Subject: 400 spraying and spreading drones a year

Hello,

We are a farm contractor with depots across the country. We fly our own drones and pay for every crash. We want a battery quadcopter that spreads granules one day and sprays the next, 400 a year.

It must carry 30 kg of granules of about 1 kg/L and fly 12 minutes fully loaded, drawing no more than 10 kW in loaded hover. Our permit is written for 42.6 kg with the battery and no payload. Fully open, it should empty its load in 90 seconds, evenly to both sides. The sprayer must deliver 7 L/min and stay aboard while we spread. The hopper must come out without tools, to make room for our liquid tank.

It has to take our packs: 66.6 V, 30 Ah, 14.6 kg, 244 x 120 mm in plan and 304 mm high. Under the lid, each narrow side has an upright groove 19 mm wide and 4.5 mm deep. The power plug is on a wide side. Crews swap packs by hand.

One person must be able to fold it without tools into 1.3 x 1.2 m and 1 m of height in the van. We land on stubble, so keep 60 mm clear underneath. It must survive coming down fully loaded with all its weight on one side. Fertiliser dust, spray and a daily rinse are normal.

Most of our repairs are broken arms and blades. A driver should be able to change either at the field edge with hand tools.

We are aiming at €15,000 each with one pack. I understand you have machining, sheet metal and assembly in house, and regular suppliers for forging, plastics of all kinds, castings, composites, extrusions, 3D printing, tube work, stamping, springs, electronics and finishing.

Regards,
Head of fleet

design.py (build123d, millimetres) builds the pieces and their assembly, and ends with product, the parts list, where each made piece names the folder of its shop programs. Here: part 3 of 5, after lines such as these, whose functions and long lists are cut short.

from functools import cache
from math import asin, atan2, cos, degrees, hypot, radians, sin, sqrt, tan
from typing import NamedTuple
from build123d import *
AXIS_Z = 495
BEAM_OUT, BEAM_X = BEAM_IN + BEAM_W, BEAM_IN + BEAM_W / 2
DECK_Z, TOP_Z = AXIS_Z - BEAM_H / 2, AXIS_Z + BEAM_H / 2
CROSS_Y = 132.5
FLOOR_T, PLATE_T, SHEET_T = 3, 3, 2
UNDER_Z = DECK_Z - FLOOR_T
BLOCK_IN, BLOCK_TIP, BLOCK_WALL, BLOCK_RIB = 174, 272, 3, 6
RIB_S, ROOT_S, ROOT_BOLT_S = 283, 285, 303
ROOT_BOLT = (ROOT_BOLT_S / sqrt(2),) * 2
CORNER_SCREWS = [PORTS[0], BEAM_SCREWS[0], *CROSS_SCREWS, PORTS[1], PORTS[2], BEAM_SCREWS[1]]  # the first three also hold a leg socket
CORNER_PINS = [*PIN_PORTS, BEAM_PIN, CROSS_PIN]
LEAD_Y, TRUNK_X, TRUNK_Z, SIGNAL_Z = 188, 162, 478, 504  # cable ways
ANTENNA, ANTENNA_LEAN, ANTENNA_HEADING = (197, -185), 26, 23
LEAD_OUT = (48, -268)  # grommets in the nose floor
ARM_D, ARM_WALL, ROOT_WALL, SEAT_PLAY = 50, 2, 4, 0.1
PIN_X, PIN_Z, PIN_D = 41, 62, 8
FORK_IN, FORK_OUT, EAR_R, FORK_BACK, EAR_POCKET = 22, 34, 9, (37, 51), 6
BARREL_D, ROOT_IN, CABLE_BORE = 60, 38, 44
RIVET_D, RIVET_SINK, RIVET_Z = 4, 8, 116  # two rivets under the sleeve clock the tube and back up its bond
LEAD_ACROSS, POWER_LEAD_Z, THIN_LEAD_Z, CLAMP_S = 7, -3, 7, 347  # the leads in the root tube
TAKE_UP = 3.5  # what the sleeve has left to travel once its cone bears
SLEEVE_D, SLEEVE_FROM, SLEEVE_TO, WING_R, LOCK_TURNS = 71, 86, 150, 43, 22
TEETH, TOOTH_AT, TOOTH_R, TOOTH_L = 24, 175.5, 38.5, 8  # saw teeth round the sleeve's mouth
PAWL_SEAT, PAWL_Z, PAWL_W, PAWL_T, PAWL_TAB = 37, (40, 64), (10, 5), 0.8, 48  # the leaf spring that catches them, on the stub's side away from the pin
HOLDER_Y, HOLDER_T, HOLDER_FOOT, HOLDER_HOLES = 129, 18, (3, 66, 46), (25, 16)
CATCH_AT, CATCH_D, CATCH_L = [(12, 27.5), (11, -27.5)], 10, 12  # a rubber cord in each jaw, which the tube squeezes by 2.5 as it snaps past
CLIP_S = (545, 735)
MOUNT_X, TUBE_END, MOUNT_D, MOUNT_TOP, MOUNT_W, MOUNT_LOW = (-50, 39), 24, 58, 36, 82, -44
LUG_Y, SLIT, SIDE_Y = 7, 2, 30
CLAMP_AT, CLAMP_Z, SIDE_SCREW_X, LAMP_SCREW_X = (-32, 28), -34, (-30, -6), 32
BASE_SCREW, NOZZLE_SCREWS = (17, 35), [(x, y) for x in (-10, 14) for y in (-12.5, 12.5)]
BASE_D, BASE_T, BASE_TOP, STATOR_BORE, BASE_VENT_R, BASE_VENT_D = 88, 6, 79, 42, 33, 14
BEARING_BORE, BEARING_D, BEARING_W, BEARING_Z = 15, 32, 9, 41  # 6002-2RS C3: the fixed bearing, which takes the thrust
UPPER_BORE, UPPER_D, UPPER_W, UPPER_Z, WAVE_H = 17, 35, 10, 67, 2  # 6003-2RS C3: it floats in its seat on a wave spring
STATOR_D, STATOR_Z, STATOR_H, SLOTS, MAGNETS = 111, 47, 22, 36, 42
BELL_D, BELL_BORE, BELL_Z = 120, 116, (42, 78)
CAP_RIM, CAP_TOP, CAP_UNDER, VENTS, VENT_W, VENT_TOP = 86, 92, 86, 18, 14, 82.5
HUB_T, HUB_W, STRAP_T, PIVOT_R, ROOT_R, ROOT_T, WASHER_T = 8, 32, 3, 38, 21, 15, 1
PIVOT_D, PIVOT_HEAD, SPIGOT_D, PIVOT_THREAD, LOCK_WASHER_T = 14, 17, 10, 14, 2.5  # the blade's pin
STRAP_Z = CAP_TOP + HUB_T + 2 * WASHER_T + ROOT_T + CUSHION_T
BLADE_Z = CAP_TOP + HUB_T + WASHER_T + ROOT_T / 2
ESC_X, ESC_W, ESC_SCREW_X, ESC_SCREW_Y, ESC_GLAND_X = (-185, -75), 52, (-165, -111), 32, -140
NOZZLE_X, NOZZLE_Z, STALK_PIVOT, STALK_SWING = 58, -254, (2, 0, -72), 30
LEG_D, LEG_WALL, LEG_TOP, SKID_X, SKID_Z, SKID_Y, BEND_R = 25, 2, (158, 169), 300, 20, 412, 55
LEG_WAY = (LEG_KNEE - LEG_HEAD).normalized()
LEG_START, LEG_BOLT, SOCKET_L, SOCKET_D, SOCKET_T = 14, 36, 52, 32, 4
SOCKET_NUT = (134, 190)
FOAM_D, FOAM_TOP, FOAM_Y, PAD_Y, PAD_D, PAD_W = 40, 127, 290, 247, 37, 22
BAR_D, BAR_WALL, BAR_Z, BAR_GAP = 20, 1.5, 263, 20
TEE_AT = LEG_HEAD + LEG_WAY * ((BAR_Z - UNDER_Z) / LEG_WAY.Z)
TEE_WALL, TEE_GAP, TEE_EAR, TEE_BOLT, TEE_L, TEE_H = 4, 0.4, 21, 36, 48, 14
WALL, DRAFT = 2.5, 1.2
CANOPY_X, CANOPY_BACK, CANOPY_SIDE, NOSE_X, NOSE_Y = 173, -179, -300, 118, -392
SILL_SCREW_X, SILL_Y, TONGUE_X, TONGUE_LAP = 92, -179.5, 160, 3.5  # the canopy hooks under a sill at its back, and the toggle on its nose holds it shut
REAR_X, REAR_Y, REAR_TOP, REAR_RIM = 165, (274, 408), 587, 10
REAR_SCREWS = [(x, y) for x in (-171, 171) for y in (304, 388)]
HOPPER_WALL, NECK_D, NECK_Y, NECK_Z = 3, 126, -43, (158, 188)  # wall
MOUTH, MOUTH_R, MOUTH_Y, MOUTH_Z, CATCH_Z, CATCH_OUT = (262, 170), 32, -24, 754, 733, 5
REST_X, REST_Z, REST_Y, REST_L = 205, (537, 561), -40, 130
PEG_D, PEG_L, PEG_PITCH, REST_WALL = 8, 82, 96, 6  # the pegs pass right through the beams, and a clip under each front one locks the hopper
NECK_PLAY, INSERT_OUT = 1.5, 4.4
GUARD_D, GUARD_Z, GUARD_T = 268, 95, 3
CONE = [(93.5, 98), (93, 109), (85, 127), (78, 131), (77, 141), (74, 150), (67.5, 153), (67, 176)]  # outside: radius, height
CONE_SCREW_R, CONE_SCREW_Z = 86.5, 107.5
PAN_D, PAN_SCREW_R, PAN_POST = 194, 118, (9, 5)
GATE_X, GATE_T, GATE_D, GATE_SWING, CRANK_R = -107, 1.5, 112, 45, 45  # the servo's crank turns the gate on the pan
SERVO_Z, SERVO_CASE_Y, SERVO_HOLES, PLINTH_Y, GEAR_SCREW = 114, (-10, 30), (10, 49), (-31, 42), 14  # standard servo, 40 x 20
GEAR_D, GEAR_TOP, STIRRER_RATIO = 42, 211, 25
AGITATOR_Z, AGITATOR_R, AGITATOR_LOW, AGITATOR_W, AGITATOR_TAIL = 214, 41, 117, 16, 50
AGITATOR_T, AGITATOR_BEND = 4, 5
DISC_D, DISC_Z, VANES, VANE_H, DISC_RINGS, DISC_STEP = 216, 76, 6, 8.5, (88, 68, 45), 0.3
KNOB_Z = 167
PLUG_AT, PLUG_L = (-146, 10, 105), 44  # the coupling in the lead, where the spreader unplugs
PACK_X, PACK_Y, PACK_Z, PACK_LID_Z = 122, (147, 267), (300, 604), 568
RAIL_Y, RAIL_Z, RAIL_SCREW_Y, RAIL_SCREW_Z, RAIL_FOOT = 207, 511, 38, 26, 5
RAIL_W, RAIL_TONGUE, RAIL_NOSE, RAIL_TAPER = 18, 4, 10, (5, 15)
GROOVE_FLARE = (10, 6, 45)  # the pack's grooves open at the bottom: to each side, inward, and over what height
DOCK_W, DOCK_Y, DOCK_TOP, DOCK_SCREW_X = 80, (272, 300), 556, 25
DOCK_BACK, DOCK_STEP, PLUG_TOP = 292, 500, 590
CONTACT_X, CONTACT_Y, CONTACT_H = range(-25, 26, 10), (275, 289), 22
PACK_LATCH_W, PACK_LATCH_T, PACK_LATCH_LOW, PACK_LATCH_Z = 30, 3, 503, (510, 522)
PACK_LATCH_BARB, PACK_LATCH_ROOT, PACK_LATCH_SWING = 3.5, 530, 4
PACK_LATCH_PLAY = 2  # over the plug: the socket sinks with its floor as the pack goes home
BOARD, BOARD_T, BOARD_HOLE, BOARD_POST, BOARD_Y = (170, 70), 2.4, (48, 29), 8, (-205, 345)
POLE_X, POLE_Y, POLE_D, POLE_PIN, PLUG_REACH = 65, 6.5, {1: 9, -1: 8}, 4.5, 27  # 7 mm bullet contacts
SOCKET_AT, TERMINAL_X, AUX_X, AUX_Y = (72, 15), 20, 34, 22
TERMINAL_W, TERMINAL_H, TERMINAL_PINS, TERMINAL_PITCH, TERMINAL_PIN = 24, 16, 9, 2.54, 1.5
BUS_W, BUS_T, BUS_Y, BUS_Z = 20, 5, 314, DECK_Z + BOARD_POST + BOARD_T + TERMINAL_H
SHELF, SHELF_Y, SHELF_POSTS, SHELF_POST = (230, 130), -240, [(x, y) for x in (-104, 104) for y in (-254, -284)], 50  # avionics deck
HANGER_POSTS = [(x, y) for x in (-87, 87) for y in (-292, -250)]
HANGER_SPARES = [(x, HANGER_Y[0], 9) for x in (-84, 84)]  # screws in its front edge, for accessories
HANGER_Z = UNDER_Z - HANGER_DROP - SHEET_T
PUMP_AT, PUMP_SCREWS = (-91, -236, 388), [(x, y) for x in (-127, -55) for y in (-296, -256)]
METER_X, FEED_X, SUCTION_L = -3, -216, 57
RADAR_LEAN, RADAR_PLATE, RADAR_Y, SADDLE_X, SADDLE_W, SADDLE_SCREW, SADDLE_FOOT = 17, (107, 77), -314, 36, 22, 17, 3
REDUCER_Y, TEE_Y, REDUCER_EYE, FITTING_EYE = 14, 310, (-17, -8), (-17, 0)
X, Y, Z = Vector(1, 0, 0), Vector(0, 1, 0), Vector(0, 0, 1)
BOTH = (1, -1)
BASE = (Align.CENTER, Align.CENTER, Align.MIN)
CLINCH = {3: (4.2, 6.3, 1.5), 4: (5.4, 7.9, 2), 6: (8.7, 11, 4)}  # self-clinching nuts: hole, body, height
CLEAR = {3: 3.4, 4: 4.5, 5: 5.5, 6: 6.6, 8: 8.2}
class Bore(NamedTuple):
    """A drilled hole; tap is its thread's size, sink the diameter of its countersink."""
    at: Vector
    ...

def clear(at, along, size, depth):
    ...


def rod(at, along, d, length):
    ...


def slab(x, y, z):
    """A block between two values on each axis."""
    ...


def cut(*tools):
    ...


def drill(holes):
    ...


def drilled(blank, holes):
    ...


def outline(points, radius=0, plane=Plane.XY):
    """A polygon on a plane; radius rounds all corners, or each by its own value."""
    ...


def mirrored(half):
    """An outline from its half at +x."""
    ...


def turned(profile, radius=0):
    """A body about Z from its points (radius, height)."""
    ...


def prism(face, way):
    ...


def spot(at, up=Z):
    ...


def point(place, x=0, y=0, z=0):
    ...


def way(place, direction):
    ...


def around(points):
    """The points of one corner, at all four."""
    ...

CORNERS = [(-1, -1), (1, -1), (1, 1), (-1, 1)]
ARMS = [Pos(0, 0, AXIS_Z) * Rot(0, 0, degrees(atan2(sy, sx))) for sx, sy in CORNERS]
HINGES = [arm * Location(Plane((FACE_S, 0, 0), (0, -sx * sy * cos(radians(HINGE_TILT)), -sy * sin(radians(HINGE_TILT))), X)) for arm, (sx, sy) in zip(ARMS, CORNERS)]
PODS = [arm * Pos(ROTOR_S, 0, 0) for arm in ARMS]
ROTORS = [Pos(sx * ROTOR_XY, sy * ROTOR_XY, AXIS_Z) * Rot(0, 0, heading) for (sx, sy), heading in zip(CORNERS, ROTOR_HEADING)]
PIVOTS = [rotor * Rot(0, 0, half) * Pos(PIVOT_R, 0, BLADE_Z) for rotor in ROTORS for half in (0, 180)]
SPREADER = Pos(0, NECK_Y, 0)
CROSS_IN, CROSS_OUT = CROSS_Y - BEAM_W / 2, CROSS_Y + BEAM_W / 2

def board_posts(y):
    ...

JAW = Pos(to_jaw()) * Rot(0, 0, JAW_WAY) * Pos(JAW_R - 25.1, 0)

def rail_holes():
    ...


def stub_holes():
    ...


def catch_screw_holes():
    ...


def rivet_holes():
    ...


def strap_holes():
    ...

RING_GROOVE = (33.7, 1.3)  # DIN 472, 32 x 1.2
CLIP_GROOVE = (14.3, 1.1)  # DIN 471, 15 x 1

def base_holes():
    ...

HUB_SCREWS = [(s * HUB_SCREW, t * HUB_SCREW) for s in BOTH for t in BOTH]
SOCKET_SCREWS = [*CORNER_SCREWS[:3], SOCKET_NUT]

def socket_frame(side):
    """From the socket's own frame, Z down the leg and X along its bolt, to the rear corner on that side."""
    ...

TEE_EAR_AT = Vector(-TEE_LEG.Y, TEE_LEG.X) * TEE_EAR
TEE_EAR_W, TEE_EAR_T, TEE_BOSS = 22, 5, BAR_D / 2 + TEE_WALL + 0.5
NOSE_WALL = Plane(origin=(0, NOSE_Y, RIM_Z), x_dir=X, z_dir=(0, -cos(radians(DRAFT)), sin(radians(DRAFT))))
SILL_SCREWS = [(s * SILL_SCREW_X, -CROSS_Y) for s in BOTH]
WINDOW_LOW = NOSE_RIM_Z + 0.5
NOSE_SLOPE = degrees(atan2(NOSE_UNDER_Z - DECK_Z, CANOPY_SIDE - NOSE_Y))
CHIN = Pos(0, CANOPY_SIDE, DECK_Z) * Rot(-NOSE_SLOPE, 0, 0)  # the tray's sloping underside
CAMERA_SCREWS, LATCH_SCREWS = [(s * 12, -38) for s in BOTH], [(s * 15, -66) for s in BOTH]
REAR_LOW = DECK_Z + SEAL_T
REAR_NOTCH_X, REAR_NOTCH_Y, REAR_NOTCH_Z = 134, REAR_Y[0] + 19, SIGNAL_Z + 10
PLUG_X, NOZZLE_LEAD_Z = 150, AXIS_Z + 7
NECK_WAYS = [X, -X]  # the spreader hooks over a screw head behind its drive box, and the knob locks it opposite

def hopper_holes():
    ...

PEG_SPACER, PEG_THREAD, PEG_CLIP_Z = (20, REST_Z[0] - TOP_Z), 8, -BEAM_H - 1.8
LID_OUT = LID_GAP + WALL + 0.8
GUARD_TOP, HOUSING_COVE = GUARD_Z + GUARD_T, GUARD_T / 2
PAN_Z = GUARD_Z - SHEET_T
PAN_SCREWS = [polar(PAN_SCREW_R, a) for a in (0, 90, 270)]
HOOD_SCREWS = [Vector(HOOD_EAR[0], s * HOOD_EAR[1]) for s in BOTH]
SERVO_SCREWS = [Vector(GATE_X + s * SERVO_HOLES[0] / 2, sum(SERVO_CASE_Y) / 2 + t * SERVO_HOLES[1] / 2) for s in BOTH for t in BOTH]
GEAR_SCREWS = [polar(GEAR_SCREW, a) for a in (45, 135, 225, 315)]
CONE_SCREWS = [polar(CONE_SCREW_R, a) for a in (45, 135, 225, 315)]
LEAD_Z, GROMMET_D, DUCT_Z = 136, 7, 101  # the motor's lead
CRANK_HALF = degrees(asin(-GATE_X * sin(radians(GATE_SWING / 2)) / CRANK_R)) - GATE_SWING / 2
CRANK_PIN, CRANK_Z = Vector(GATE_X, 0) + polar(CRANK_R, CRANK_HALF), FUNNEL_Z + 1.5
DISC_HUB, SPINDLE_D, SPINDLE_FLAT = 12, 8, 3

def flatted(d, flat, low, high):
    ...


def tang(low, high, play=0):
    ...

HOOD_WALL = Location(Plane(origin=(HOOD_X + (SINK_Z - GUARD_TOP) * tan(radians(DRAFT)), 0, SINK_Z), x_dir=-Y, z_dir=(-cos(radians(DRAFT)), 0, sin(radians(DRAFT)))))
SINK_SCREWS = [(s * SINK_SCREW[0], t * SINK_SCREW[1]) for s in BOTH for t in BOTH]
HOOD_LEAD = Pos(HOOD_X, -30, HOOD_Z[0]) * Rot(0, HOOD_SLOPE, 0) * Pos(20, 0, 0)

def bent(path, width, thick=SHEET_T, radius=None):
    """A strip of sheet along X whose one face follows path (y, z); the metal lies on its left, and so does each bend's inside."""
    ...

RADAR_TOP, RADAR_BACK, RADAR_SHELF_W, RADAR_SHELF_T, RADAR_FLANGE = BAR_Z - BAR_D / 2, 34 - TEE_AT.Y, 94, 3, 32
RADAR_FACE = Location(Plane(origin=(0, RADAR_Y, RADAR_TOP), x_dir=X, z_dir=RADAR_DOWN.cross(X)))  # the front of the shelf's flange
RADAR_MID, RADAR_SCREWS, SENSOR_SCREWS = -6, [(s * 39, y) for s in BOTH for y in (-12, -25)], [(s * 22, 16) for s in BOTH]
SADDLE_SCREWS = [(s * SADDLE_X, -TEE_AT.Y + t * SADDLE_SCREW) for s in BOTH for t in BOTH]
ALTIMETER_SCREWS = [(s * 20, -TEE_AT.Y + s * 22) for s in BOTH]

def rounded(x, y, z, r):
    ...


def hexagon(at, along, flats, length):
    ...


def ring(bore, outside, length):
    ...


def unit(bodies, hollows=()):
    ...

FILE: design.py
def make_nut(d):  # ISO 10511
    flats, high, collar = {3: (5.5, 2.4, 1.6), 4: (7, 3.2, 1.8), 5: (8, 4.7, 1.5)}[d]
    return unit([hexagon((0, 0, 0), Z, flats, high), rod((0, 0, 0), Z, flats - 0.6, high + collar)], [rod((0, 0, 0), Z, d, 8)])


def make_spring_pin(d, length):  # ISO 8752, as driven in
    r = d / 2 + 0.02
    return unit([turned([(r - 1.2, -length), (r - 0.5, -length), (r, 1.2 - length), (r, 0), (r - 1.2, 0)])])


def make_rivet():
    """Countersunk blind rivet as set; z = 0 is the knuckle's outside."""
    r, low = RIVET_D / 2, ARM_D / 2 - ARM_WALL - BARREL_D / 2 - 0.18
    return unit([turned([(1, low - 3), (r, low - 3), (r + 0.8, low - 1.5), (r + 0.8, low), (r, low), (r, r - RIVET_SINK / 2), (RIVET_SINK / 2 - 0.3, -0.3), (1, -0.3)])])


def make_sleeve_catch():
    """Y out from the hinge and Z along the arm. Its neck lies between two of the sleeve's teeth, and a thumb on its tab lifts it."""
    (wide, neck), top = PAWL_W, SLEEVE_FROM + 5
    return unit([bent([(PAWL_TAB, top), (PAWL_SEAT, top), (PAWL_SEAT, PAWL_Z[0])], wide, PAWL_T, 1.2)],
                [*[slab((s * neck / 2, s * wide), (PAWL_SEAT - 1, TOOTH_R + 1), (SLEEVE_FROM - TAKE_UP - 1, top + 1)) for s in BOTH],
                 *[rod((0, PAWL_SEAT - 1, h.at.Z), Y, CLEAR[3], 3) for h in catch_screw_holes()]])


def make_lead_clamp():
    """Z along the arm. It grips the leads in the root tube, so that folding does not pull on the board's plugs."""
    return unit([rod((0, 0, 0), Z, ARM_D - 2 * ROOT_WALL + 2.6, 10)], [rod((s * LEAD_ACROSS, z, 0), Z, d, 10) for s in BOTH for z, d in ((POWER_LEAD_Z, 6), (THIN_LEAD_Z, 4))])


def make_post(d, length):
    """Hexagon standoff, male at z = 0 and female at its top."""
    return unit([hexagon((0, 0, 0), Z, 5.5, length), rod((0, 0, 0), -Z, d, 6)], [rod(Z * length, -Z, d, min(length - 1.5, 9))])


def make_stator():
    with BuildPart() as stator:
        with Locations((0, 0, STATOR_Z)):
            Cylinder(STATOR_BORE / 2 + 3, STATOR_H, align=BASE)
            with PolarLocations(31, 6):
                Box(18, 5, STATOR_H, align=BASE)
            with PolarLocations(STATOR_D / 2 - 8.5, SLOTS):
                Box(16.8, 3.6, STATOR_H, align=BASE)
            with PolarLocations(STATOR_D / 2 - 0.9, SLOTS):
                Box(1.6, 7.6, STATOR_H, align=BASE)
        with Locations((0, 0, STATOR_Z + STATOR_H / 2)), PolarLocations(47.5, SLOTS):
            Box(11, 6.6, STATOR_H + 6)
        add(Pos(0, 0, STATOR_Z) * ring(72, 81, STATOR_H))
        add(slab((-52, -45), (-11, 11), (MOUNT_TOP + 0.5, STATOR_Z - 2)))  # phase terminals
        cut(rod(Z * STATOR_Z, Z, STATOR_BORE, STATOR_H))
    return stator.part


def make_magnet_ring():
    with BuildPart() as bell:
        add(Pos(0, 0, BELL_Z[0]) * ring(BELL_BORE, BELL_D, BELL_Z[1] - BELL_Z[0]))
        with Locations((0, 0, STATOR_Z)), PolarLocations(STATOR_D / 2 + 2, MAGNETS):
            Box(2.6, 7, STATOR_H, align=BASE)
    return bell.part


def make_shaft_circlip():  # DIN 471, 15 x 1
    return unit([ring(CLIP_GROOVE[0], 19, 1), *[rod((9, s * 2.6, 0), Z, 3.6, 1) for s in BOTH]], [slab((0, 12), (-0.6, 0.6), (0, 1)), rod((0, 0, 0), Z, CLIP_GROOVE[0], 1)])


def make_bore_circlip():  # DIN 472, 32 x 1.2
    return unit([ring(28, RING_GROOVE[0], 1.2)], [slab((0, 20), (-4, 4), (0, 1.2))])


def make_wave_spring():
    """Three waves, drawn 0.2 into the bearing that they press on."""
    thick, high = 0.4, WAVE_H + 0.2
    level = lambda angle: (high - thick) * (1 + cos(radians(3 * angle))) / 2
    cuts = [Rot(0, 0, a) * outline([(14.6, level(a)), (17.2, level(a)), (17.2, level(a) + thick), (14.6, level(a) + thick)], plane=Plane.XZ).outer_wire() for a in range(30, 376, 15)]
    return unit([Solid.make_loft(cuts, ruled=True)])


ESC_EAR_Z = (1.5, 11)


def make_speed_controller():
    (x0, x1), half = ESC_X, ESC_W / 2
    across = outline(mirrored([(half + 2, ESC_EAR_Z[0]), (half + 2, 26), (half, 44), (half - 5, 50)]), plane=Plane.YZ.offset(x0))
    with BuildPart() as esc:
        add(prism(across, X * (x1 - x0)))
        add([slab((x, x + 2), (-21, 21), (49, 61)) for x in range(x0 + 14, x0 + 60, 6)])
        add([rounded((x0, x0 + 10), (-21, 21), (49, 61), 3), rounded((x0 + 62, x0 + 92), (-21, 21), (49, 58), 3), rounded((x1 - 12, x1 - 3), (-21, 21), (49, 55), 3)])
        add([rounded((x - 5, x + 5), (-ESC_SCREW_Y - 5, ESC_SCREW_Y + 5), ESC_EAR_Z, 4) for x in ESC_SCREW_X])
        cut(rod(X * x0, X, ARM_D, x1 - x0), *[rod((x, s * ESC_SCREW_Y, 0), Z, CLEAR[4], 12) for x in ESC_SCREW_X for s in BOTH])
        cut(*[slab(ESC_X, (s * (half + 1.4), s * (half + 3)), (24, 24.8)) for s in BOTH])  # the case's seam, and its screws
        add([rod((x, s * (half - 1), 33), s * Y, 5, 3.6) for x in (x0 + 12, (x0 + x1) / 2, x1 - 12) for s in BOTH])
        add(rounded((ESC_GLAND_X - 10, ESC_GLAND_X + 10), (-12, 12), (-6, 30), 2))  # gland
    return esc.part


def make_arm_lamp():
    """Z outward from the mount's end."""
    with BuildPart() as lamp:
        add(turned([(0, -14), (24.7, -14), (24.7, 0), (28, 0), (28, 7), (24, 10), (21, 20), (13, 23), (11, 31), (0, 33)]))
        with Locations((0, 0, 8)), PolarLocations(20, 8):
            Box(8, 3, 11, align=BASE)
        add(rounded((-8, 8), (-36, -18), (0, 14), 4))
        cut(*[rod((s * 26, 0, LAMP_SCREW_X - MOUNT_X[1]), -s * X, 4.2, 6) for s in BOTH], turned([(0, -11), (17, -11), (17, 16), (0, 19)]))
    return lamp.part


STALK_PEG, STALK_INLET = 9, (NOZZLE_X - 44, 0, -180)


def stalk_peg(swing, d):
    """It runs in a slot of the bracket, whose ends stop the stalk."""
    return Pos(STALK_PIVOT) * Rot(0, -swing, 0) * rod((0, -11, -STALK_PEG), Y, d, 22)


def make_nozzle_bracket():
    head, pivot = MOUNT_LOW - 4, Vector(STALK_PIVOT)
    with BuildPart() as bracket:
        add(rounded((-15, 19), (-17, 17), (head, MOUNT_LOW), 3))
        add([body for s in BOTH for body in (slab((-5, 9), (s * 7, s * 11), (pivot.Z, head)), rod(pivot + Y * s * 7, s * Y, 26, 4))])
        add(rod(pivot - Y * 14, Y, 6, 28))
        add([rod(pivot + Y * s * 11, s * Y, 10, 4) for s in BOTH])
        cut(*[stalk_peg(STALK_SWING * k / 4, 3.2) for k in range(5)], *[rod((x, y, head), Z, CLEAR[3], 4) for x, y in NOZZLE_SCREWS])
    return bracket.part


def make_nozzle():
    """Stalk, finned motor and shroud, in the pod's frame."""
    low, pivot = NOZZLE_Z, Vector(STALK_PIVOT)
    stalk = [(9, -87, 14, 12), (21, -108, 15, 13), (36, -136, 17, 15), (NOZZLE_X - 8, -178, 19, 20)]
    fins = [(r, z + dz) for z in range(low + 20, low + 54, 5) for r, dz in ((18, 0), (22, 0.5), (22, 2.5), (18, 3))]
    with BuildPart() as nozzle:
        add([rod(pivot - Y * 7, Y, 24, 14), prism(outline([(-8, -78), (13, -70), (22, -88), (-3, -88)], plane=Plane.XZ.offset(7)), Y * 14), stalk_peg(0, 3)])
        add(Solid.make_loft([outline(mirrored([(a, -b), (a, b)]), 6, Plane(origin=(x, 0, z))).outer_wire() for x, z, a, b in stalk]))
        add([rounded((x - 17.5, x + 17.5), (-8, 8), (z, z + 2.5), 3) for x, z in [(13 + 3.8 * k, -95 - 7 * k) for k in range(6)]])
        add(Pos(NOZZLE_X, 0) * turned([(0, low), (44, low), (44, low + 2), (36, low + 11), (23, low + 13), (23, low + 19), (18, low + 19), *fins, (18, low + 55), (24, low + 55), (24, low + 68), (19, low + 78), (0, low + 78)]))
        add(rod(STALK_INLET, X, 16, 30))
        cut(rod((NOZZLE_X, 0, low), Z, 6.1, 30), rod(STALK_INLET, X, 8, 10), rod(pivot - Y * 14, Y, 6.1, 28))
    return nozzle.part


def make_nozzle_disc():
    with BuildPart() as disc:
        add(turned([(0, -8), (8, -8), (9, -6), (38, -5), (40, -3), (3, -3), (3, 30), (0, 30)]))
        with Locations((0, 0, -3.5)), PolarLocations(28, 24):
            Box(20, 1.5, 2.8, align=BASE)
    return disc.part


HOSE_Z = -35


def make_hose_clip():
    """Z along the arm."""
    return unit([ring(ARM_D, ARM_D + 5, 8), rod((0, HOSE_Z, 0), Z, 15, 8), slab((-5, 5), (-30, -26), (0, 8)), slab((-2.5, 2.5), (HOSE_Z - 13, HOSE_Z), (0, 8))], [rod((0, HOSE_Z, 0), Z, 8.6, 8)])


def pack_groove(s):
    wide, deep, high = GROOVE_FLARE
    level = lambda z, grow: outline([(s * x, RAIL_Y + y) for y, x in mirrored([(RAIL_W / 2 + 0.5 + grow * wide, PACK_X - RAIL_TONGUE - 0.5 - grow * deep), (RAIL_W / 2 + 0.5 + grow * wide, PACK_X + 1)])], plane=Plane.XY.offset(z)).outer_wire()
    return Solid.make_loft([level(PACK_Z[0], 1), level(PACK_Z[0] + high, 0), level(PACK_LID_Z, 0)], ruled=True)


def contacts(grow):
    return [slab((x - 1, x + 1), (CONTACT_Y[0] - grow, CONTACT_Y[1] + grow), (DOCK_TOP, DOCK_TOP + CONTACT_H + 2 * grow)) for x in CONTACT_X]


def make_battery():
    """It hangs by its lid on the rails, a millimetre over the socket; its own contacts lie shrouded in slots that open downward."""
    (front, back), (low, top) = PACK_Y, PACK_Z
    with BuildPart() as pack:
        add([rounded((-PACK_X, PACK_X), PACK_Y, (low, PACK_LID_Z), 5), rounded((-PACK_X - 2, PACK_X + 2), (front - 1, back + 1), (PACK_LID_Z, top), 7)])
        chamfer(pack.edges().group_by(Axis.Z)[-1], 5)
        chamfer(pack.edges().group_by(Axis.Z)[0], 2)
        cut(*[slab((x - 6.5, x + 6.5), y, (low + 10, PACK_LID_Z - 8)) for x in range(-99, 100, 18) for y in ((front, front + 3), (back - 3, back))])
        cut(*[pack_groove(s) for s in BOTH], rounded((-85, 85), (RAIL_Y - 30, RAIL_Y + 30), (top - 18, top), 12))
        handle = [(-88, top - 18), (-72, top - 18), (-52, top + 2), (52, top + 2), (72, top - 18), (88, top - 18), (58, top + 11), (-58, top + 11)]
        add(prism(outline(handle, [0, 0, 20, 20, 0, 0, 28, 28], Plane.XZ.offset(-RAIL_Y - 11)), -Y * 22))
        add([rounded((s * 96, s * 116), (y - 14, y + 14), (low - 3, low), 4) for s in BOTH for y in (front + 22, back - 22)])
        add(rounded((-DOCK_W / 2 + 1, DOCK_W / 2 - 1), (back - 8, DOCK_BACK - 0.3), (DOCK_TOP + 1, PLUG_TOP), 4))
        cut(*contacts(0.7))
        cut(*[slab((s * (PACK_X + 2), s * PACK_X), (180, 196), (586, 593)) for s in BOTH])
    return pack.part


DOCK_SCREWS = [(s * DOCK_SCREW_X, sum(DOCK_Y) / 2, DECK_Z) for s in BOTH]
DOCK_STUDS = [(s * TERMINAL_X, BUS_Y, BUS_Z) for s in BOTH]
PACK_LATCH_SCREWS = [(0, DOCK_BACK, z) for z in PACK_LATCH_Z]


def dock_shelf():
    """It carries the socket's two terminals in under the rear cover."""
    return slab((-TERMINAL_X - 11, TERMINAL_X + 11), (DOCK_Y[1] - 1, BUS_Y + 8), (BUS_Z - 14, BUS_Z))


def make_battery_socket():
    """Its blades float half a millimetre, shed water, and are dead while the pack is out."""
    return unit([rounded((-DOCK_W / 2, DOCK_W / 2), DOCK_Y, (DECK_Z, DOCK_STEP), 3), rounded((-DOCK_W / 2, DOCK_W / 2), (DOCK_Y[0], DOCK_BACK), (DOCK_STEP, DOCK_TOP), 3), dock_shelf(), *contacts(0)],
                [*[rod(p, Z, 4, 12) for p in DOCK_SCREWS], *[rod(p, -Z, 8, 13) for p in DOCK_STUDS], *[rod(p, -Y, 4, 9) for p in PACK_LATCH_SCREWS]])


def pack_latch_holes():
    return [clear(Vector(p) + Y * PACK_LATCH_T, -Y, 4, PACK_LATCH_T + 3) for p in PACK_LATCH_SCREWS]


def pack_latch_moulding():
    """It snaps over the pack's plug only when that is home; a thumb pushes it back."""
    front, back, low, hook = DOCK_BACK, DOCK_BACK + PACK_LATCH_T, PACK_LATCH_LOW, PLUG_TOP + PACK_LATCH_PLAY
    side = [(front, low), (back, low), (back, hook + 1.5), (back - 1.4, hook + 4), (back + 2.5, hook + 15), (back - 0.3, hook + 16), (front - 1.6, hook + 4.7), (front - PACK_LATCH_BARB, hook + 1.2),
            (front - PACK_LATCH_BARB, hook), (front, hook)]
    with BuildPart() as latch:
        extrude(outline(side, plane=Plane.YZ), PACK_LATCH_W / 2, taper=0.5)
        mirror(about=Plane.YZ)
    return latch.part


def make_battery_latch():
    return drilled(pack_latch_moulding(), pack_latch_holes())


def bus_holes():
    return [Bore(Y * y, Z, 8.5, BUS_T + 4) for y in (BUS_Y, BOARD_Y[1])]


def make_bus_bar():
    with BuildPart() as bar:
        extrude(outline(mirrored([(BUS_W / 2, BUS_Y - 8.5), (BUS_W / 2, BOARD_Y[1] + 10)]), 3), BUS_T)
        drill(bus_holes())
    return bar.part


def make_power_socket():
    """X toward its plugs, on the board's top; the plus pole is the wider."""
    return unit([slab((-10, 11), (-13.5, 13.5), (0, 2 * POLE_Y))], [rod((11, s * POLE_Y, POLE_Y), -X, POLE_D[s], 12) for s in BOTH])


def make_power_plug(pole):
    """One pole; it passes the bushes with its lead soldered on."""
    return unit([rod((11, pole * POLE_Y, POLE_Y), -X, POLE_D[pole] + 0.06, 12), rod((11, pole * POLE_Y, POLE_Y), X, 11, PLUG_REACH - 11)])


def make_board_terminal():
    return unit([Solid.make_box(TERMINAL_W, TERMINAL_W, TERMINAL_H, Plane(origin=(-TERMINAL_W / 2, -TERMINAL_W / 2, 0)))], [rod(Z * TERMINAL_H, -Z, 8, 14)])


def make_module(x, y, z):
    """A potted electronics box with a row of sockets at its front and back."""
    with BuildPart() as box:
        add(rounded((-x / 2, x / 2), (-y / 2, y / 2), (0, z), 4))
        chamfer(box.edges().group_by(Axis.Z)[-1], 1.5)
        cut(*[slab((u - 4, u + 4), (s * y / 2, s * (y / 2 - 4)), (z / 2 - 3, z / 2 + 3)) for u in range(-12 * ((x - 16) // 24), x // 2 - 7, 12) for s in BOTH])
    return box.part


def make_satellite_antenna():
    return unit([turned([(0, 0), (14, 0), (14, 3), (5, 5), (5, 78), (25, 80), (25, 90), (20, 96), (0, 98)])])


def make_whip_antenna():
    """Its whip is set at the knuckle to lie along the leg."""
    whip = turned([(0, 0), (4.6, 0), (4, -4), (4.6, -8), (4, -124), (2, -127), (0, -127)])
    return unit([turned([(0, 7), (3, 7), (3, 0), (5.2, 0), (5.2, -34), (0, -34)]), Pos(0, 0, -34) * Solid.make_sphere(5.5), Pos(0, 0, -34) * Rot(-ANTENNA_LEAN, 0, 0) * whip])


def make_payload_plug():
    """Plug and socket, coupled; Z along the lead."""
    half = [(2, PLUG_L / 2), (3.5, PLUG_L / 2), (5, PLUG_L / 2 - 8), (5, 5), (6.5, 5), (6.5, 0.3), (5.5, 0.3)]
    return unit([turned([*half, *[(r, -z) for r, z in half[::-1]]])])


def make_lead_grommet():
    """Z out of the wall that it sits in."""
    r = GROMMET_D / 2
    return unit([turned([(2.1, -WALL - 2), (r, -WALL - 2), (r + 0.7, -WALL), (r + 0.1, -WALL), (r + 0.1, 0), (r + 1.5, 0), (r + 1.5, 1.5), (3, 5), (2.1, 5)])])


def make_grommet():
    high = FLOOR_T + WALL
    return unit([turned([(8.5, -2), (14, -2), (14, 0), (11, 0), (11, high), (14, high), (14, high + 2), (8.5, high + 2)])])


PUMP_FOOT = 11
PORT_X, COLLET_L, GRIP = 31, 3, 0.08  # a push-in fitting's teeth bite into its tube


def make_pump():
    x, y, z = PUMP_AT
    with BuildPart() as pump:
        add([rounded((x - 45, x + 45), (-334, -228), (HANGER_Z - PUMP_FOOT, HANGER_Z), 5), slab((x - 22, x + 22), (-322, -250), (z, HANGER_Z - PUMP_FOOT))])
        add([rod((x, -326, z), Y, 56, 62), slab((x - 25, x + 25), (-324, -268), (z - 27, z)), rod((x, -266, z), Y, 62, 12), rod((x, -256, z), Y, 58, 36), rod((x, -222, z), Y, 34, 8)])
        add([rod(Vector(x, -326, z) + Vector(u, 0, v), Y, 9, 100) for u, v in ((0, -29), (-26, 15), (26, 15))])
        add(rod((x - PORT_X, y, z), X, 22, 2 * PORT_X))
        cut(*[rod((x + s * PORT_X, y, z), -s * X, 16, 10) for s in BOTH], rod((x - PORT_X, y, z), X, 9, 2 * PORT_X),
            *[rod((u, v, HANGER_Z), -Z, CLEAR[4], PUMP_FOOT) for u, v in PUMP_SCREWS], *[rod((u, v, HANGER_Z), -Z, 10, 5) for u, v in HANGER_POSTS if u < 0])
    return pump.part


def make_pump_adapter():
    """Z out of the pump's port; it takes 12 mm tube."""
    return unit([rod((0, 0, 0), -Z, 16, 8), hexagon((0, 0, 0), Z, 20, 9), rod(Z * 9, Z, 18, 13), rod(Z * 22, Z, 20, COLLET_L)], [rod(Z * (22 + COLLET_L), -Z, 12 - GRIP, 14 + COLLET_L), rod(Z * -8, Z, 9, 30)])


def push_in(ways, reach, tube, eye=None):
    """A push-in fitting with a port and its release ring along each way."""
    ports = [spot((0, 0, 0), w) * turned([(0, 0), (d / 2 + 2, 0), (d / 2 + 2, 6), (d / 2 + 4, 8), (d / 2 + 4, reach - 1), (d / 2 + 1.5, reach - 1), (d / 2 + 1.5, reach + 1), (d / 2 + 3.5, reach + 1), (d / 2 + 3.5, reach + COLLET_L), (0, reach + COLLET_L)]) for w, d in zip(ways, tube)]
    hollows = [h for w, d in zip(ways, tube) for h in (rod(Vector(w) * (reach + COLLET_L), -Vector(w), d - GRIP, 12 + COLLET_L), rod(-Vector(w) * 2.5, w, 5.5, reach))]
    lug = [rounded((eye[0] - 5, eye[0] + 5 + abs(eye[0])), (eye[1] - 5, eye[1] + 5), (4, FITTING_DROP), 3)] if eye else []
    with BuildPart() as fitting:
        add([*ports, slab((-tube[0] / 2 - 2.2, tube[0] / 2 + 2.2), (-tube[0] / 2 - 2.2, tube[0] / 2 + 2.2), (-tube[0] / 2 - 2.2, tube[0] / 2 + 2.2)), *lug])
        cut(*hollows, *([rod((*eye, 0), Z, CLEAR[3], FITTING_DROP)] if eye else []))
    return fitting.part


FITTING_DROP, ELBOW_REACH = 12, 22


def make_elbow():
    return push_in([X, Y], ELBOW_REACH, [12, 12])


def make_reducer():
    return push_in([Y, -Y], 20, [12, 8], REDUCER_EYE)


def make_hose_tee():
    return push_in([Y, -Y, X], 18, [8, 8, 8], FITTING_EYE)


METER_TOP = PUMP_AT[2] - ELBOW_REACH - COLLET_L


def make_flow_meter():
    """Z up into the elbow's collet."""
    with BuildPart() as meter:
        add([rod(Z * 15, -Z, 12, 20), hexagon(Z * -5, -Z, 17, 12), rounded((-19, 19), (-24, 12), (-64, -16), 7), hexagon(Z * -63, -Z, 17, 14)])
        add([prism(outline(mirrored([(27, z - 4), (27, z + 4)]), 3.5, Plane.XZ.offset(-6)), -Y * 6) for z in (-24, -54)])
        cut(rod(Z * 15, -Z, 8, 92), rod(Z * -77, Z, 12 - GRIP, 12), *[rod((s * 23, -1, z), Y, 3.4, 8) for s in BOTH for z in (-24, -54)])
    return meter.part


def make_obstacle_radar():
    with BuildPart() as radar:
        add(rounded((-32, 32), (RADAR_MID - 30, RADAR_MID + 34), (0, 22), 7))
        chamfer(radar.edges().group_by(Axis.Z)[-1], 2.5)
        add([hexagon((0, RADAR_MID + 33, 11), Y, 13, 9), rod((0, RADAR_MID + 41, 11), Y, 11, 9)])
        cut(*[rod((x, y, 0), Z, 3, 8) for x, y in SENSOR_SCREWS])
    return radar.part


def make_height_radar():
    with BuildPart() as radar:
        add(rounded((-32, 32), (-TEE_AT.Y - 30, -TEE_AT.Y + 34), (-30, 0), 7))
        chamfer(radar.edges().group_by(Axis.Z)[0], 2.5)
        cut(*[rod((x, y, 0), -Z, 3, 8) for x, y in ALTIMETER_SCREWS])
    return radar.part


CAMERA_AT = Vector(0, -367, 433)


def make_camera():
    foot = CHIN * rounded((-18, 18), (-46, -30), (-7, 0), 3)
    return unit([foot, slab((-7, 7), (-344, -336), (CAMERA_AT.Z - 10, 464)), slab((-7, 7), (-358, -336), (CAMERA_AT.Z - 10, CAMERA_AT.Z + 8)), rod(CAMERA_AT - X * 20, X, 25, 40),
                 prism(outline(mirrored([(15, CAMERA_AT.Z - 8), (15, CAMERA_AT.Z + 8)]), 7, Plane.XZ.offset(-CAMERA_AT.Y)), -Y * 15)],
                [*[rod(CAMERA_AT + Vector(s * 7, -15, 0), Y, 9, 2) for s in BOTH], *[rod(point(CHIN, x, y), way(CHIN, -Z), 3, 6) for x, y in CAMERA_SCREWS]])


def latch_hook():
    """A strip of spring steel from the toggle over the window's lip."""
    top, front = WINDOW_LOW + 3.4, NOSE_Y - 4.3
    line = [(NOSE_Y + 17, 473), (front, 481), (front, top), (front + 2, top)]
    back = [(front + 2, top + 0.8), (front - 0.8, top + 0.8), (front - 0.8, 480.5), (NOSE_Y + 16.7, 472.3)]
    return prism(outline(line + back, plane=Plane.YZ.offset(-10)), X * 20)


def make_canopy_latch():
    return unit([CHIN * rounded((-21, 21), (-73, -58), (-7, 0), 4), CHIN * rounded((-13, 13), (-86, -50), (-12, -2), 3)],
                [latch_hook(), *[rod(point(CHIN, x, y), way(CHIN, -Z), 3, 6) for x, y in LATCH_SCREWS]])


def make_latch_hook():
    return unit([latch_hook()])


def make_spreader_motor():
    """The disc's stage is at its foot, the stirrer's reducer under its pointed top."""
    r = GEAR_D / 2
    return unit([turned([(0, GUARD_Z), (r, GUARD_Z), (r, GEAR_TOP - 10), (7, GEAR_TOP), (0, GEAR_TOP)])], [rod(Z * GUARD_Z, Z, SPINDLE_D + 0.1, GEAR_TOP), *[rod(p + Z * GUARD_Z, Z, 3, 8) for p in GEAR_SCREWS]])


def make_spreader_spindle():
    low = DISC_Z + WALL
    return unit([flatted(SPINDLE_D, SPINDLE_FLAT, low, DISC_Z + DISC_HUB), rod(Z * (DISC_Z + DISC_HUB), Z, SPINDLE_D, GEAR_TOP - 25.5 - DISC_Z - DISC_HUB)], [rod(Z * low, Z, 4, 10)])


def make_stirrer_shaft():
    top = AGITATOR_Z + AGITATOR_T - 0.2
    return unit([rod(Z * GEAR_TOP, -Z, SPINDLE_D, 25), rod(Z * GEAR_TOP, Z, 12, AGITATOR_Z - GEAR_TOP), tang(AGITATOR_Z, top)], [rod(Z * top, -Z, 3, 9)])


SERVO_FACE = SERVO_Z - 9


def make_gate_servo():
    """It hangs by its lugs, output down."""
    y0, y1 = SERVO_CASE_Y
    return unit([rounded((-10, 10), SERVO_CASE_Y, (SERVO_FACE, SERVO_FACE + 40), 2), rounded((-9, 9), (y0 - 7.5, y1 + 7.5), (SERVO_Z, SERVO_Z + WALL), 2)],
                [rod(Z * SERVO_FACE, Z, 6.1, 12), *[rod((p.X - GATE_X, p.Y, SERVO_Z), Z, 4.2, WALL) for p in SERVO_SCREWS]])


def make_servo_horn():
    return unit([rod(Z * CRANK_Z, Z, 13, SERVO_FACE - 0.3 - CRANK_Z), rod(Z * CRANK_Z, Z, 6, SERVO_FACE + 12 - CRANK_Z), rounded((0, CRANK_R + 4), (-4, 4), (CRANK_Z, CRANK_Z + 4), 3.5)],
                [rod((CRANK_R, 0, CRANK_Z), Z, 3, 4)])


def make_spreader_driver():
    return unit([rounded((-39.5, 39.5), (-30.5, 30.5), (-WALL - 7, -WALL), 3)], [rod((x, y, -WALL), -Z, 3, 7) for x, y in SINK_SCREWS])


def make_neck_insert():
    """Z outward from the inside of the hopper's neck; its end stands proud, and the knob clamps the housing against it."""
    return unit([turned([(3, -4.3), (6, -4.3), (6, -0.3), (4.58, -0.3), (4.58, INSERT_OUT), (3, INSERT_OUT)])])


def make_clinch_nut(size, sheet=SHEET_T):
    """Its shank lies in the sheet, under z = 0."""
    hole, body, high = CLINCH[size]
    return unit([turned([(size / 2, -sheet), (hole / 2 + 0.03, -sheet), (hole / 2 + 0.03, 0), (body / 2, 0), (body / 2, high), (size / 2, high)])])


def make_bush(hole, length):
    r = hole / 2
    return unit([turned([(r - 1.5, -length), (r + 0.03, -length), (r + 0.03, 0), (r + 1.5, 0), (r + 1.5, 0.8), (r - 1.5, 0.8)])])


def make_neck_knob():
    with BuildPart() as knob:
        add([rod((0, 0, 0), -Z, 6, 12), rod((0, 0, 0), Z, 12, 14), rod(Z * 14, Z, 25, 13)])
        with Locations((0, 0, 14)), PolarLocations(14, 7):
            Cylinder(3.5, 13, align=BASE, mode=Mode.SUBTRACT)
    return knob.part


# ---------------------------------------------------------------- where each copy stands
def both_sides(place):
    return [place, Rot(0, 0, 180) * place]


def within(frames, *places):
    return [frame * place for frame in frames for place in places]


def upright(points, z, up=Z):
    return [spot((p[0], p[1], z), up) for p in map(tuple, points)]


FLIP = Rot(180, 0, 0)
HOLDERS = [Location(Plane((s * BEAM_OUT, t * HOLDER_Y, AXIS_Z), s * X, -s * t * Y)) for s, t in ((-1, 1), (1, 1), (1, -1), (-1, -1))]
RAILS = [Location(Plane((s * BLOCK_IN, RAIL_Y, RAIL_Z), -s * X, Z)) for s in BOTH]
SKID_MID = Vector(SKID_X, 0, SKID_Z)

OTHER_KNEE = Pos(SKID_MID) * Location((0, 0, 0), (LEG_WAY.X, 0, LEG_WAY.Z), 180) * Pos(-SKID_MID)
SOCKETS = [*both_sides(socket_frame(1)), *both_sides(socket_frame(-1))]
TEES = [Location(Plane((sx * TEE_AT.X, sy * TEE_AT.Y, BAR_Z), -sx * X, (-sx * X).cross(Vector(0, sy * LEG_WAY.Y, LEG_WAY.Z)))) for sx, sy in CORNERS]
TRAY_Z = DECK_Z + WALL
BOARDS = [Pos(0, BOARD_Y[0], TRAY_Z + BOARD_POST) * Rot(0, 0, 180), Pos(0, BOARD_Y[1], DECK_Z + BOARD_POST)]
BOARD_SOCKETS = [Pos(s * SOCKET_AT[0], t * SOCKET_AT[1], BOARD_T) * Rot(0, 0, 90 - 90 * s) for s in BOTH for t in BOTH]
SHELF_Z = TRAY_Z + SHELF_POST + SHEET_T
CONTROLLER, POWER_MODULE, RADIO, BUS_HUB = (74, 46, 18), (50, 36, 14), (54, 40, 14), (60, 28, 14)
CONTROLLER_Y, MODULE_AT, BUS_HUB_Y, MAST_Y = -258, (80, -222), -311, -217
RESTS = [Pos(0, REST_Y, 0) * Rot(0, 0, a) for a in (0, 180)]
LATCHES = [Location(Plane((0, MOUTH_Y + s * (MOUTH[1] / 2 + LID_OUT), 0), s * Y, s * X)) for s in (-1, 1)]
GATE = SPREADER * Pos(GATE_X, 0, 0)
CRANK = GATE * Rot(0, 0, CRANK_HALF)
PUMP_Y, PUMP_Z = PUMP_AT[1:]
ADAPTERS = [spot((PUMP_AT[0] + s * PORT_X, PUMP_Y, PUMP_Z), s * X) for s in BOTH]
ELBOWS = [Location(Plane((METER_X, PUMP_Y, PUMP_Z), -X, -Y)), Pos(FEED_X, PUMP_Y, PUMP_Z)]
REDUCER = Pos(-BEAM_X + REDUCER_EYE[0], REDUCER_Y, DECK_Z - FITTING_DROP) * Rot(0, 0, 180)
HOSE_TEE = Pos(0, TEE_Y - FITTING_EYE[0], UNDER_Z - FITTING_DROP) * Rot(0, 0, 90)
TUBE_STUBS = [(PUMP_AT[0] + PORT_X + 8, METER_X - ELBOW_REACH + 12), (FEED_X + ELBOW_REACH - 12, PUMP_AT[0] - PORT_X - 8)]
HOME = [Location()]

PLACES = {
    "Front floor": [Pos(0, 0, UNDER_Z)],
    "Rear floor": [Pos(0, 0, UNDER_Z)],
    "Left beam": [Pos(BEAM_X, 0, AXIS_Z)],
    "Right beam": [Pos(-BEAM_X, 0, AXIS_Z)],
    "Cross beam": [Pos(0, s * CROSS_Y, AXIS_Z) * Rot(0, 0, 90) for s in BOTH],
    "Trunk bush": [spot((sx * TRUNK_X, sy * CROSS_IN, TRUNK_Z), -sy * Y) for sx, sy in CORNERS],
    "Signal bush": [spot((sx * TRUNK_X, sy * CROSS_IN, SIGNAL_Z), -sy * Y) for sx, sy in CORNERS],
    "Lead bush": [spot((sx * BLOCK_IN, sy * LEAD_Y, AXIS_Z), -sx * X) for sx, sy in CORNERS],
    "Corner block": [arm * Rot(90 - 90 * sx * sy, 0, 0) for arm, (sx, sy) in zip(ARMS, CORNERS)],
    "Corner plate": [*both_sides(Pos(0, 0, TOP_Z)), *both_sides(Pos(0, 0, TOP_Z + PLATE_T) * FLIP)],
    "Plate screw": upright(around(CORNER_SCREWS), TOP_Z + PLATE_T),
    "Floor screw": upright(around([*CORNER_SCREWS[3:], (SILL_SCREW_X, CROSS_Y)]), UNDER_Z, -Z),
    "Frame pin": [*upright(around(CORNER_PINS), TOP_Z + PLATE_T), *upright(around(CORNER_PINS), UNDER_Z, -Z)],
    "Root tube": within(ARMS, Location(Plane((ROOT_S, 0, 0), Y, X))),
    "Root spacer": [place for z in (DECK_Z, AXIS_Z + ARM_D / 2) for place in upright(around([ROOT_BOLT]), z)],
    "Root bolt": upright(around([ROOT_BOLT]), TOP_Z + PLATE_T),
    "Root nut": upright(around([ROOT_BOLT]), UNDER_Z, -Z),
    "Lead clamp": within(ARMS, Location(Plane((CLAMP_S, 0, 0), Y, X))),
    "Arm holder": HOLDERS,
    "Holder catch": within(HOLDERS, *[JAW * Pos(*at, -CATCH_L / 2) for at in CATCH_AT]),
    "Holder screw": within(HOLDERS, *[spot((HOLDER_FOOT[0] + 0.05, s * HOLDER_HOLES[0], t * HOLDER_HOLES[1]), X) for s in BOTH for t in BOTH]),
    "Battery rail": RAILS,
    "Rail screw": within(RAILS, *[spot(h.at, X) for h in rail_holes()]),
    "Hinge stub": HINGES,
    "Collar screw": within(HINGES, *[spot(h.at, -h.along) for h in stub_holes()]),
    "Hinge knuckle": HINGES,
    "Hinge pin": within(HINGES, spot((PIN_X, -FORK_OUT, PIN_Z), Y)),
    "Pin screw": within(HINGES, *[spot((PIN_X, s * FORK_OUT, PIN_Z), s * Y) for s in BOTH]),
    "Lock sleeve": HINGES,
    "Sleeve catch": within(HINGES, Rot(0, 0, 90)),
    "Catch screw": within(HINGES, *[spot(h.at - X * PAWL_T, -X) for h in catch_screw_holes()]),
    "Arm tube": PODS,
    "Tube rivet": within(HINGES, *[spot(h.at, -h.along) for h in rivet_holes()]),
    "Hose clip": within(ARMS[2:], *[Location(Plane((s, 0, 0), Y, X)) for s in CLIP_S]),
    "Motor mount": PODS,
    "Clamp screw": within(PODS, *[spot((x, LUG_Y, CLAMP_Z), Y) for x in CLAMP_AT]),
    "Mount screw": within(PODS, *[spot((x, s * SIDE_Y, 0), s * Y) for x in (*SIDE_SCREW_X, LAMP_SCREW_X) for s in BOTH]),
    "Arm lamp": within(PODS, Location(Plane((MOUNT_X[1], 0, 0), Y, X))),
    "Speed controller": PODS,
    "Controller strap": PODS,
    "Strap screw": within(PODS, *upright([h.at for h in strap_holes()], ESC_EAR_Z[1])),
    "Motor base": PODS,
    "Base screw": within(PODS, *upright([h.at for h in base_holes()], MOUNT_TOP - 4, -Z)),
    "Stator": PODS,
    "Bearing outer ring": within(PODS, Pos(0, 0, BEARING_Z)),
    "Bearing inner ring": within(PODS, Pos(0, 0, BEARING_Z)),
    "Upper bearing outer ring": within(PODS, Pos(0, 0, UPPER_Z)),
    "Upper bearing inner ring": within(PODS, Pos(0, 0, UPPER_Z)),
    "Wave spring": within(PODS, Pos(0, 0, UPPER_Z - WAVE_H)),
    "Bore circlip": within(PODS, Pos(0, 0, BEARING_Z - 1.2)),
    "Shaft circlip": within(ROTORS, Pos(0, 0, BEARING_Z - 1.05)),
    "Motor shaft": ROTORS,
    "Rotor cap": ROTORS,
    "Magnet ring": ROTORS,
    "Hub bar": within(ROTORS, Pos(0, 0, CAP_TOP)),
    "Hub screw": within(ROTORS, *upright(HUB_SCREWS, CAP_TOP + HUB_T)),
    "Blade pin": within(PIVOTS, Pos(0, 0, CAP_TOP - BLADE_Z)),
    "Blade ccw": [PIVOTS[k] for k in (0, 1, 4, 5)],
    "Blade cw": [PIVOTS[k] for k in (2, 3, 6, 7)],
    "Lower shell ccw": [PIVOTS[k] for k in (0, 1, 4, 5)],
    "Lower shell cw": [PIVOTS[k] for k in (2, 3, 6, 7)],
    "Blade bush": within(PIVOTS, Pos(0, 0, -ROOT_T / 2)),
    "Blade washer": within(PIVOTS, Pos(0, 0, -ROOT_T / 2 - WASHER_T), Pos(0, 0, ROOT_T / 2)),
    "Blade cushion": within(PIVOTS, Pos(0, 0, ROOT_T / 2 + WASHER_T)),
    "Hub strap": within(ROTORS, Pos(0, 0, STRAP_Z)),
    "Lock washer": within(PIVOTS, Pos(0, 0, STRAP_Z + STRAP_T - BLADE_Z)),
    "Blade bolt": within(PIVOTS, Pos(0, 0, STRAP_Z + STRAP_T + LOCK_WASHER_T - BLADE_Z)),
    "Nozzle bracket": PODS[2:],
    "Nozzle": PODS[2:],
    "Nozzle disc": within(PODS[2:], Pos(NOZZLE_X, 0, NOZZLE_Z)),
    "Nozzle screw": within(PODS[2:], *upright(NOZZLE_SCREWS, MOUNT_LOW - 4, -Z)),
    "Landing hoop": both_sides(Location()),
    "Foam elbow": within(both_sides(Location()), Location(), OTHER_KNEE),
    "Skid pad": within(both_sides(Location()), *[spot(SKID_MID + Y * s * PAD_Y, Y) for s in BOTH]),
    "Leg socket a": SOCKETS[:2],
    "Leg socket b": SOCKETS[2:],
    "Leg bolt": within(SOCKETS, spot((SOCKET_D / 2 + 1, 0, LEG_BOLT), X)),
    "Leg nut": within(SOCKETS, spot((-SOCKET_D / 2 - 1, 0, LEG_BOLT), -X)),
    "Socket screw": upright(around(SOCKET_SCREWS), UNDER_Z - SOCKET_T, -Z),
    "Socket nut": upright(around([SOCKET_NUT]), DECK_Z),
    "Crossbar": [Location(Plane((0, tee.position.Y, BAR_Z), X, way(tee, Z))) for tee in TEES[1:3]],
    "Tee half a": TEES,
    "Tee half b": within(TEES, FLIP),
    "Tee screw": within(TEES, Pos(TEE_EAR_AT + Z * TEE_EAR_T)),
    "Tee bolt": within(TEES, Pos(TEE_BOLT, 0, TEE_BOSS)),
    "Tee nut": within(TEES, spot(TEE_EAR_AT - Z * TEE_EAR_T, -Z), spot((TEE_BOLT, 0, -TEE_BOSS), -Z)),
    "Radar shelf": HOME,
    "Radar saddle": [Pos(s * SADDLE_X, -TEE_AT.Y, BAR_Z) for s in BOTH],
    "Saddle screw": upright(SADDLE_SCREWS, RADAR_TOP + SADDLE_FOOT),
    "Radar plate": [RADAR_FACE],
    "Radar plate screw": within([RADAR_FACE], *upright(RADAR_SCREWS, SHEET_T)),
    "Obstacle radar": [RADAR_FACE * Pos(0, 0, SHEET_T)],
    "Height radar": [Pos(0, 0, RADAR_TOP - RADAR_SHELF_T)],
    "Radar screw": [*within([RADAR_FACE], *upright(SENSOR_SCREWS, 0, -Z)), *upright(ALTIMETER_SCREWS, RADAR_TOP)],
    "Nose tray": HOME,
    "Grommet": upright([(s * LEAD_OUT[0], LEAD_OUT[1]) for s in BOTH], UNDER_Z),
    "Payload plug": [SPREADER * spot(PLUG_AT, Y)],
    "Camera": HOME,
    "Canopy latch": HOME,
    "Latch hook": HOME,
    "Chin screw": within([CHIN], *upright(CAMERA_SCREWS + LATCH_SCREWS, WALL * cos(radians(NOSE_SLOPE)))),
    "Board post": [*upright(board_posts(BOARD_Y[0]), TRAY_Z), *upright(board_posts(BOARD_Y[1]), DECK_Z)],
    "Power board": BOARDS,
    "Board screw": within(BOARDS, *upright(board_posts(0), BOARD_T)),
    "Power socket": within(BOARDS, *BOARD_SOCKETS),
    "Plus plug": within(BOARDS, *BOARD_SOCKETS),
    "Minus plug": within(BOARDS, *BOARD_SOCKETS),
    "Board terminal": within(BOARDS[1:], *[Pos(s * TERMINAL_X, 0, BOARD_T) for s in BOTH]),
    "Deck post": upright(SHELF_POSTS, TRAY_Z),
    "Avionics deck": [Pos(0, 0, SHELF_Z - SHEET_T)],
    "Deck screw": upright(SHELF_POSTS, SHELF_Z),
    "Flight controller": [Pos(0, CONTROLLER_Y, SHELF_Z)],
    "Power module": [Pos(-MODULE_AT[0], MODULE_AT[1], SHELF_Z)],
    "Radio": [Pos(*MODULE_AT, SHELF_Z)],
    "Bus hub": [Pos(0, BUS_HUB_Y, SHELF_Z)],
    "Satellite antenna": [Pos(0, MAST_Y, SHELF_Z)],
    "Antenna nut": upright([(s * ANTENNA[0], ANTENNA[1]) for s in BOTH], DECK_Z),
    "Whip antenna": [Pos(s * ANTENNA[0], ANTENNA[1], UNDER_Z) * Rot(0, 0, s * ANTENNA_HEADING) for s in BOTH],
    "Canopy seal": HOME,
    "Trunk plug": [Pos(s * TRUNK_X, -CROSS_OUT - 7, 0) for s in BOTH],
    "Side plug": [Location(Plane((s * BLOCK_IN, -LEAD_Y, AXIS_Z), -s * Y, -s * X)) for s in BOTH],
    "Bay sill": [Pos(0, 0, TOP_Z)],
    "Sill screw": upright(SILL_SCREWS, TOP_Z + SHEET_T),
    "Canopy": HOME,
    "Nose window": [Location(NOSE_WALL)],
    "Battery socket": HOME,
    "Dock screw": upright(DOCK_SCREWS, UNDER_Z, -Z),
    "Bus bar": [Pos(s * TERMINAL_X, 0, BUS_Z) for s in BOTH],
    "Bus screw": upright([(s * TERMINAL_X, h.at.Y) for s in BOTH for h in bus_holes()], BUS_Z + BUS_T),
    "Battery latch": HOME,
    "Latch screw": [spot(h.at, Y) for h in pack_latch_holes()],
    "Rear seal": [Pos(0, 0, DECK_Z)],
    "Rear plug": [Pos(s * PLUG_X, (REAR_Y[0] + REAR_NOTCH_Y + 1) / 2, 0) for s in BOTH],
    "Dock plug": HOME,
    "Rear cover": HOME,
    "Cover screw": upright(REAR_SCREWS, REAR_LOW + WALL),
    "Battery": HOME,
    "Hanger post": upright(HANGER_POSTS, UNDER_Z, -Z),
    "Pump hanger": [Pos(0, 0, HANGER_Z)],
    "Hanger nut": upright(PUMP_SCREWS, HANGER_Z + SHEET_T),
    "Hanger screw": upright(HANGER_POSTS, HANGER_Z, -Z),
    "Spare screw": [spot(Vector(p) + Z * HANGER_Z, -Y) for p in HANGER_SPARES],
    "Pump": HOME,
    "Pump screw": upright(PUMP_SCREWS, HANGER_Z - PUMP_FOOT, -Z),
    "Pump adapter": ADAPTERS,
    "Suction tube": [spot((TUBE_STUBS[0][0], PUMP_Y, PUMP_Z), X)],
    "Pressure tube": [spot((TUBE_STUBS[1][0], PUMP_Y, PUMP_Z), X)],
    "Elbow": ELBOWS,
    "Flow meter": [Pos(METER_X, PUMP_Y, METER_TOP)],
    "Tank hose": [Pos(METER_X, PUMP_Y, METER_TOP - 65 - SUCTION_L)],
    "Reducer": [REDUCER],
    "Hose tee": [HOSE_TEE],
    "Fitting screw": [REDUCER * spot((*REDUCER_EYE, 4), -Z), HOSE_TEE * spot((*FITTING_EYE, 4), -Z)],
    "Hopper": HOME,
    "Hopper rest": RESTS,
    "Rest screw": [spot(h.at + h.along * HOPPER_WALL, h.along) for h in hopper_holes()[:4]],
    "Hopper peg": within(RESTS, *[Pos(BEAM_X, s * PEG_PITCH / 2, TOP_Z) for s in BOTH]),
    "Peg spacer": within(RESTS, *[Pos(BEAM_X, s * PEG_PITCH / 2, TOP_Z) for s in BOTH]),
    "Peg clip": [Pos(s * BEAM_X, REST_Y - PEG_PITCH / 2, TOP_Z + PEG_CLIP_Z) * Rot(0, 90 + 90 * s, 0) for s in BOTH],
    "Hopper lid": HOME,
    "Lid latch": LATCHES,
    "Spreader housing": [SPREADER],
    "Neck insert": [SPREADER * spot(w * (NECK_D / 2 - HOPPER_WALL) + Z * KNOB_Z, w) for w in NECK_WAYS],
    "Neck knob": [SPREADER * spot(X * (CONE[-1][0] + 0.32) + Z * KNOB_Z, X)],
    "Neck screw": [SPREADER * spot(-X * (NECK_D / 2 - HOPPER_WALL + INSERT_OUT) + Z * KNOB_Z, -X)],
    "Spreader pan": [SPREADER * Pos(0, 0, PAN_Z)],
    "Pan nut": within([SPREADER], *upright(PAN_SCREWS + HOOD_SCREWS, PAN_Z, -Z)),
    "Cone nut": within([SPREADER], *upright(CONE_SCREWS, PAN_Z, -Z)),
    "Servo nut": within([SPREADER], *upright(SERVO_SCREWS, SERVO_Z - WALL, -Z)),
    "Pan screw": within([SPREADER], *upright(PAN_SCREWS, GUARD_TOP + PAN_POST[1])),
    "Cone screw": within([SPREADER], *upright(CONE_SCREWS, CONE_SCREW_Z)),
    "Spreader motor": [SPREADER],
    "Spreader spindle": [SPREADER],
    "Stirrer shaft": [SPREADER],
    "Gearbox screw": within([SPREADER], *upright(GEAR_SCREWS, PAN_Z, -Z)),
    "Agitator": [SPREADER * Pos(0, 0, AGITATOR_Z)],
    "Agitator screw": [SPREADER * Pos(0, 0, AGITATOR_Z + AGITATOR_T + 0.8)],
    "Agitator washer": [SPREADER * Pos(0, 0, AGITATOR_Z + AGITATOR_T)],
    "Spreader disc": [SPREADER],
    "Disc screw": [SPREADER * spot(Z * DISC_Z, -Z)],
    "Gate servo": [GATE],
    "Servo horn": [CRANK],
    "Servo screw": within([SPREADER], *upright(SERVO_SCREWS, SERVO_Z + WALL)),
    "Spreader gate": [SPREADER * Pos(0, 0, GUARD_Z)],
    "Gate screw": [CRANK * spot((CRANK_R, 0, CRANK_Z), -Z)],
    "Drive box": [SPREADER],
    "Lead grommet": within([SPREADER], HOOD_LEAD, spot((0.6 - CONE[3][0], 0, LEAD_Z), -X)),
    "Box screw": within([SPREADER], *upright(HOOD_SCREWS, GUARD_TOP + 3)),
    "Heat sink": [SPREADER * HOOD_WALL],
    "Spreader driver": [SPREADER * HOOD_WALL],
    "Sink screw": within([SPREADER * HOOD_WALL], *upright(SINK_SCREWS, 3)),
}


def placed(name, piece):
    return [place * piece for place in PLACES[name]]


def copies(*names, of=None, sets=4):
    """The copies of these pieces; with of, only those of that arm (or of that one among sets)."""
    found = []
    for name in names:
        count = len(PLACES[name])
        found += [f"{name}-{k + 1}" for k in range(count) if of is None or k * sets // count == of]
    return found


def place_of(copy):
    name, _, number = copy.rpartition("-")
    return PLACES[name][int(number) - 1]


def put(names, side, travel):
    return {"put": names, "from": tuple(Vector(side)), "travel": travel}


def put_along(names, *moves):
    return {"put": names, "path": [tuple(Vector(move)) for move in moves]}


def put_each(names, side, travel):
    """Steps for copies that each come along that direction of their own frame, as screws do."""
    steps = {}
    for name in names:
        direction = way(place_of(name), side)
        steps.setdefault(tuple(round(v, 4) + 0 for v in direction), put([], direction, travel))["put"].append(name)
    return list(steps.values())


def drive_in(names, travel=25):
    return put_each(names, Z, travel)


def group(name, steps, side, travel):
    return [{"group": name, "steps": steps}, put(["@" + name], side, travel)]


def pairs(first, second, how):
    """Joins each copy of first to its share of second."""
    return [[a, second[k * len(second) // len(first)], how] for k, a in enumerate(first)]


def pin_joins():
    """Each spring pin is driven through a plate or floor into the block or beam behind it."""
    behind = [part for n, (sx, sy) in enumerate(CORNERS, 1) for part in (f"Corner block-{n}", f"Corner block-{n}", "Left beam-1" if sx > 0 else "Right beam-1", f"Cross beam-{1 + (sy < 0)}")]
    sheets = [*[f"Corner plate-{n}" for n in (2, 3, 1, 4)], *["Front floor-1"] * 2, *["Rear floor-1"] * 2]
    return [*pairs(copies("Frame pin"), sheets, "press"), *pairs(copies("Frame pin"), behind * 2, "press")]


# ---------------------------------------------------------------- joints
BLADES = ["Blade ccw-1", "Blade ccw-2", "Blade cw-1", "Blade cw-2", "Blade ccw-3", "Blade ccw-4", "Blade cw-3", "Blade cw-4"]
SHELLS = [blade.replace("Blade", "Lower shell") for blade in BLADES]
HANDS, BLADE_LEAN = (1, -1, 1, -1), 10
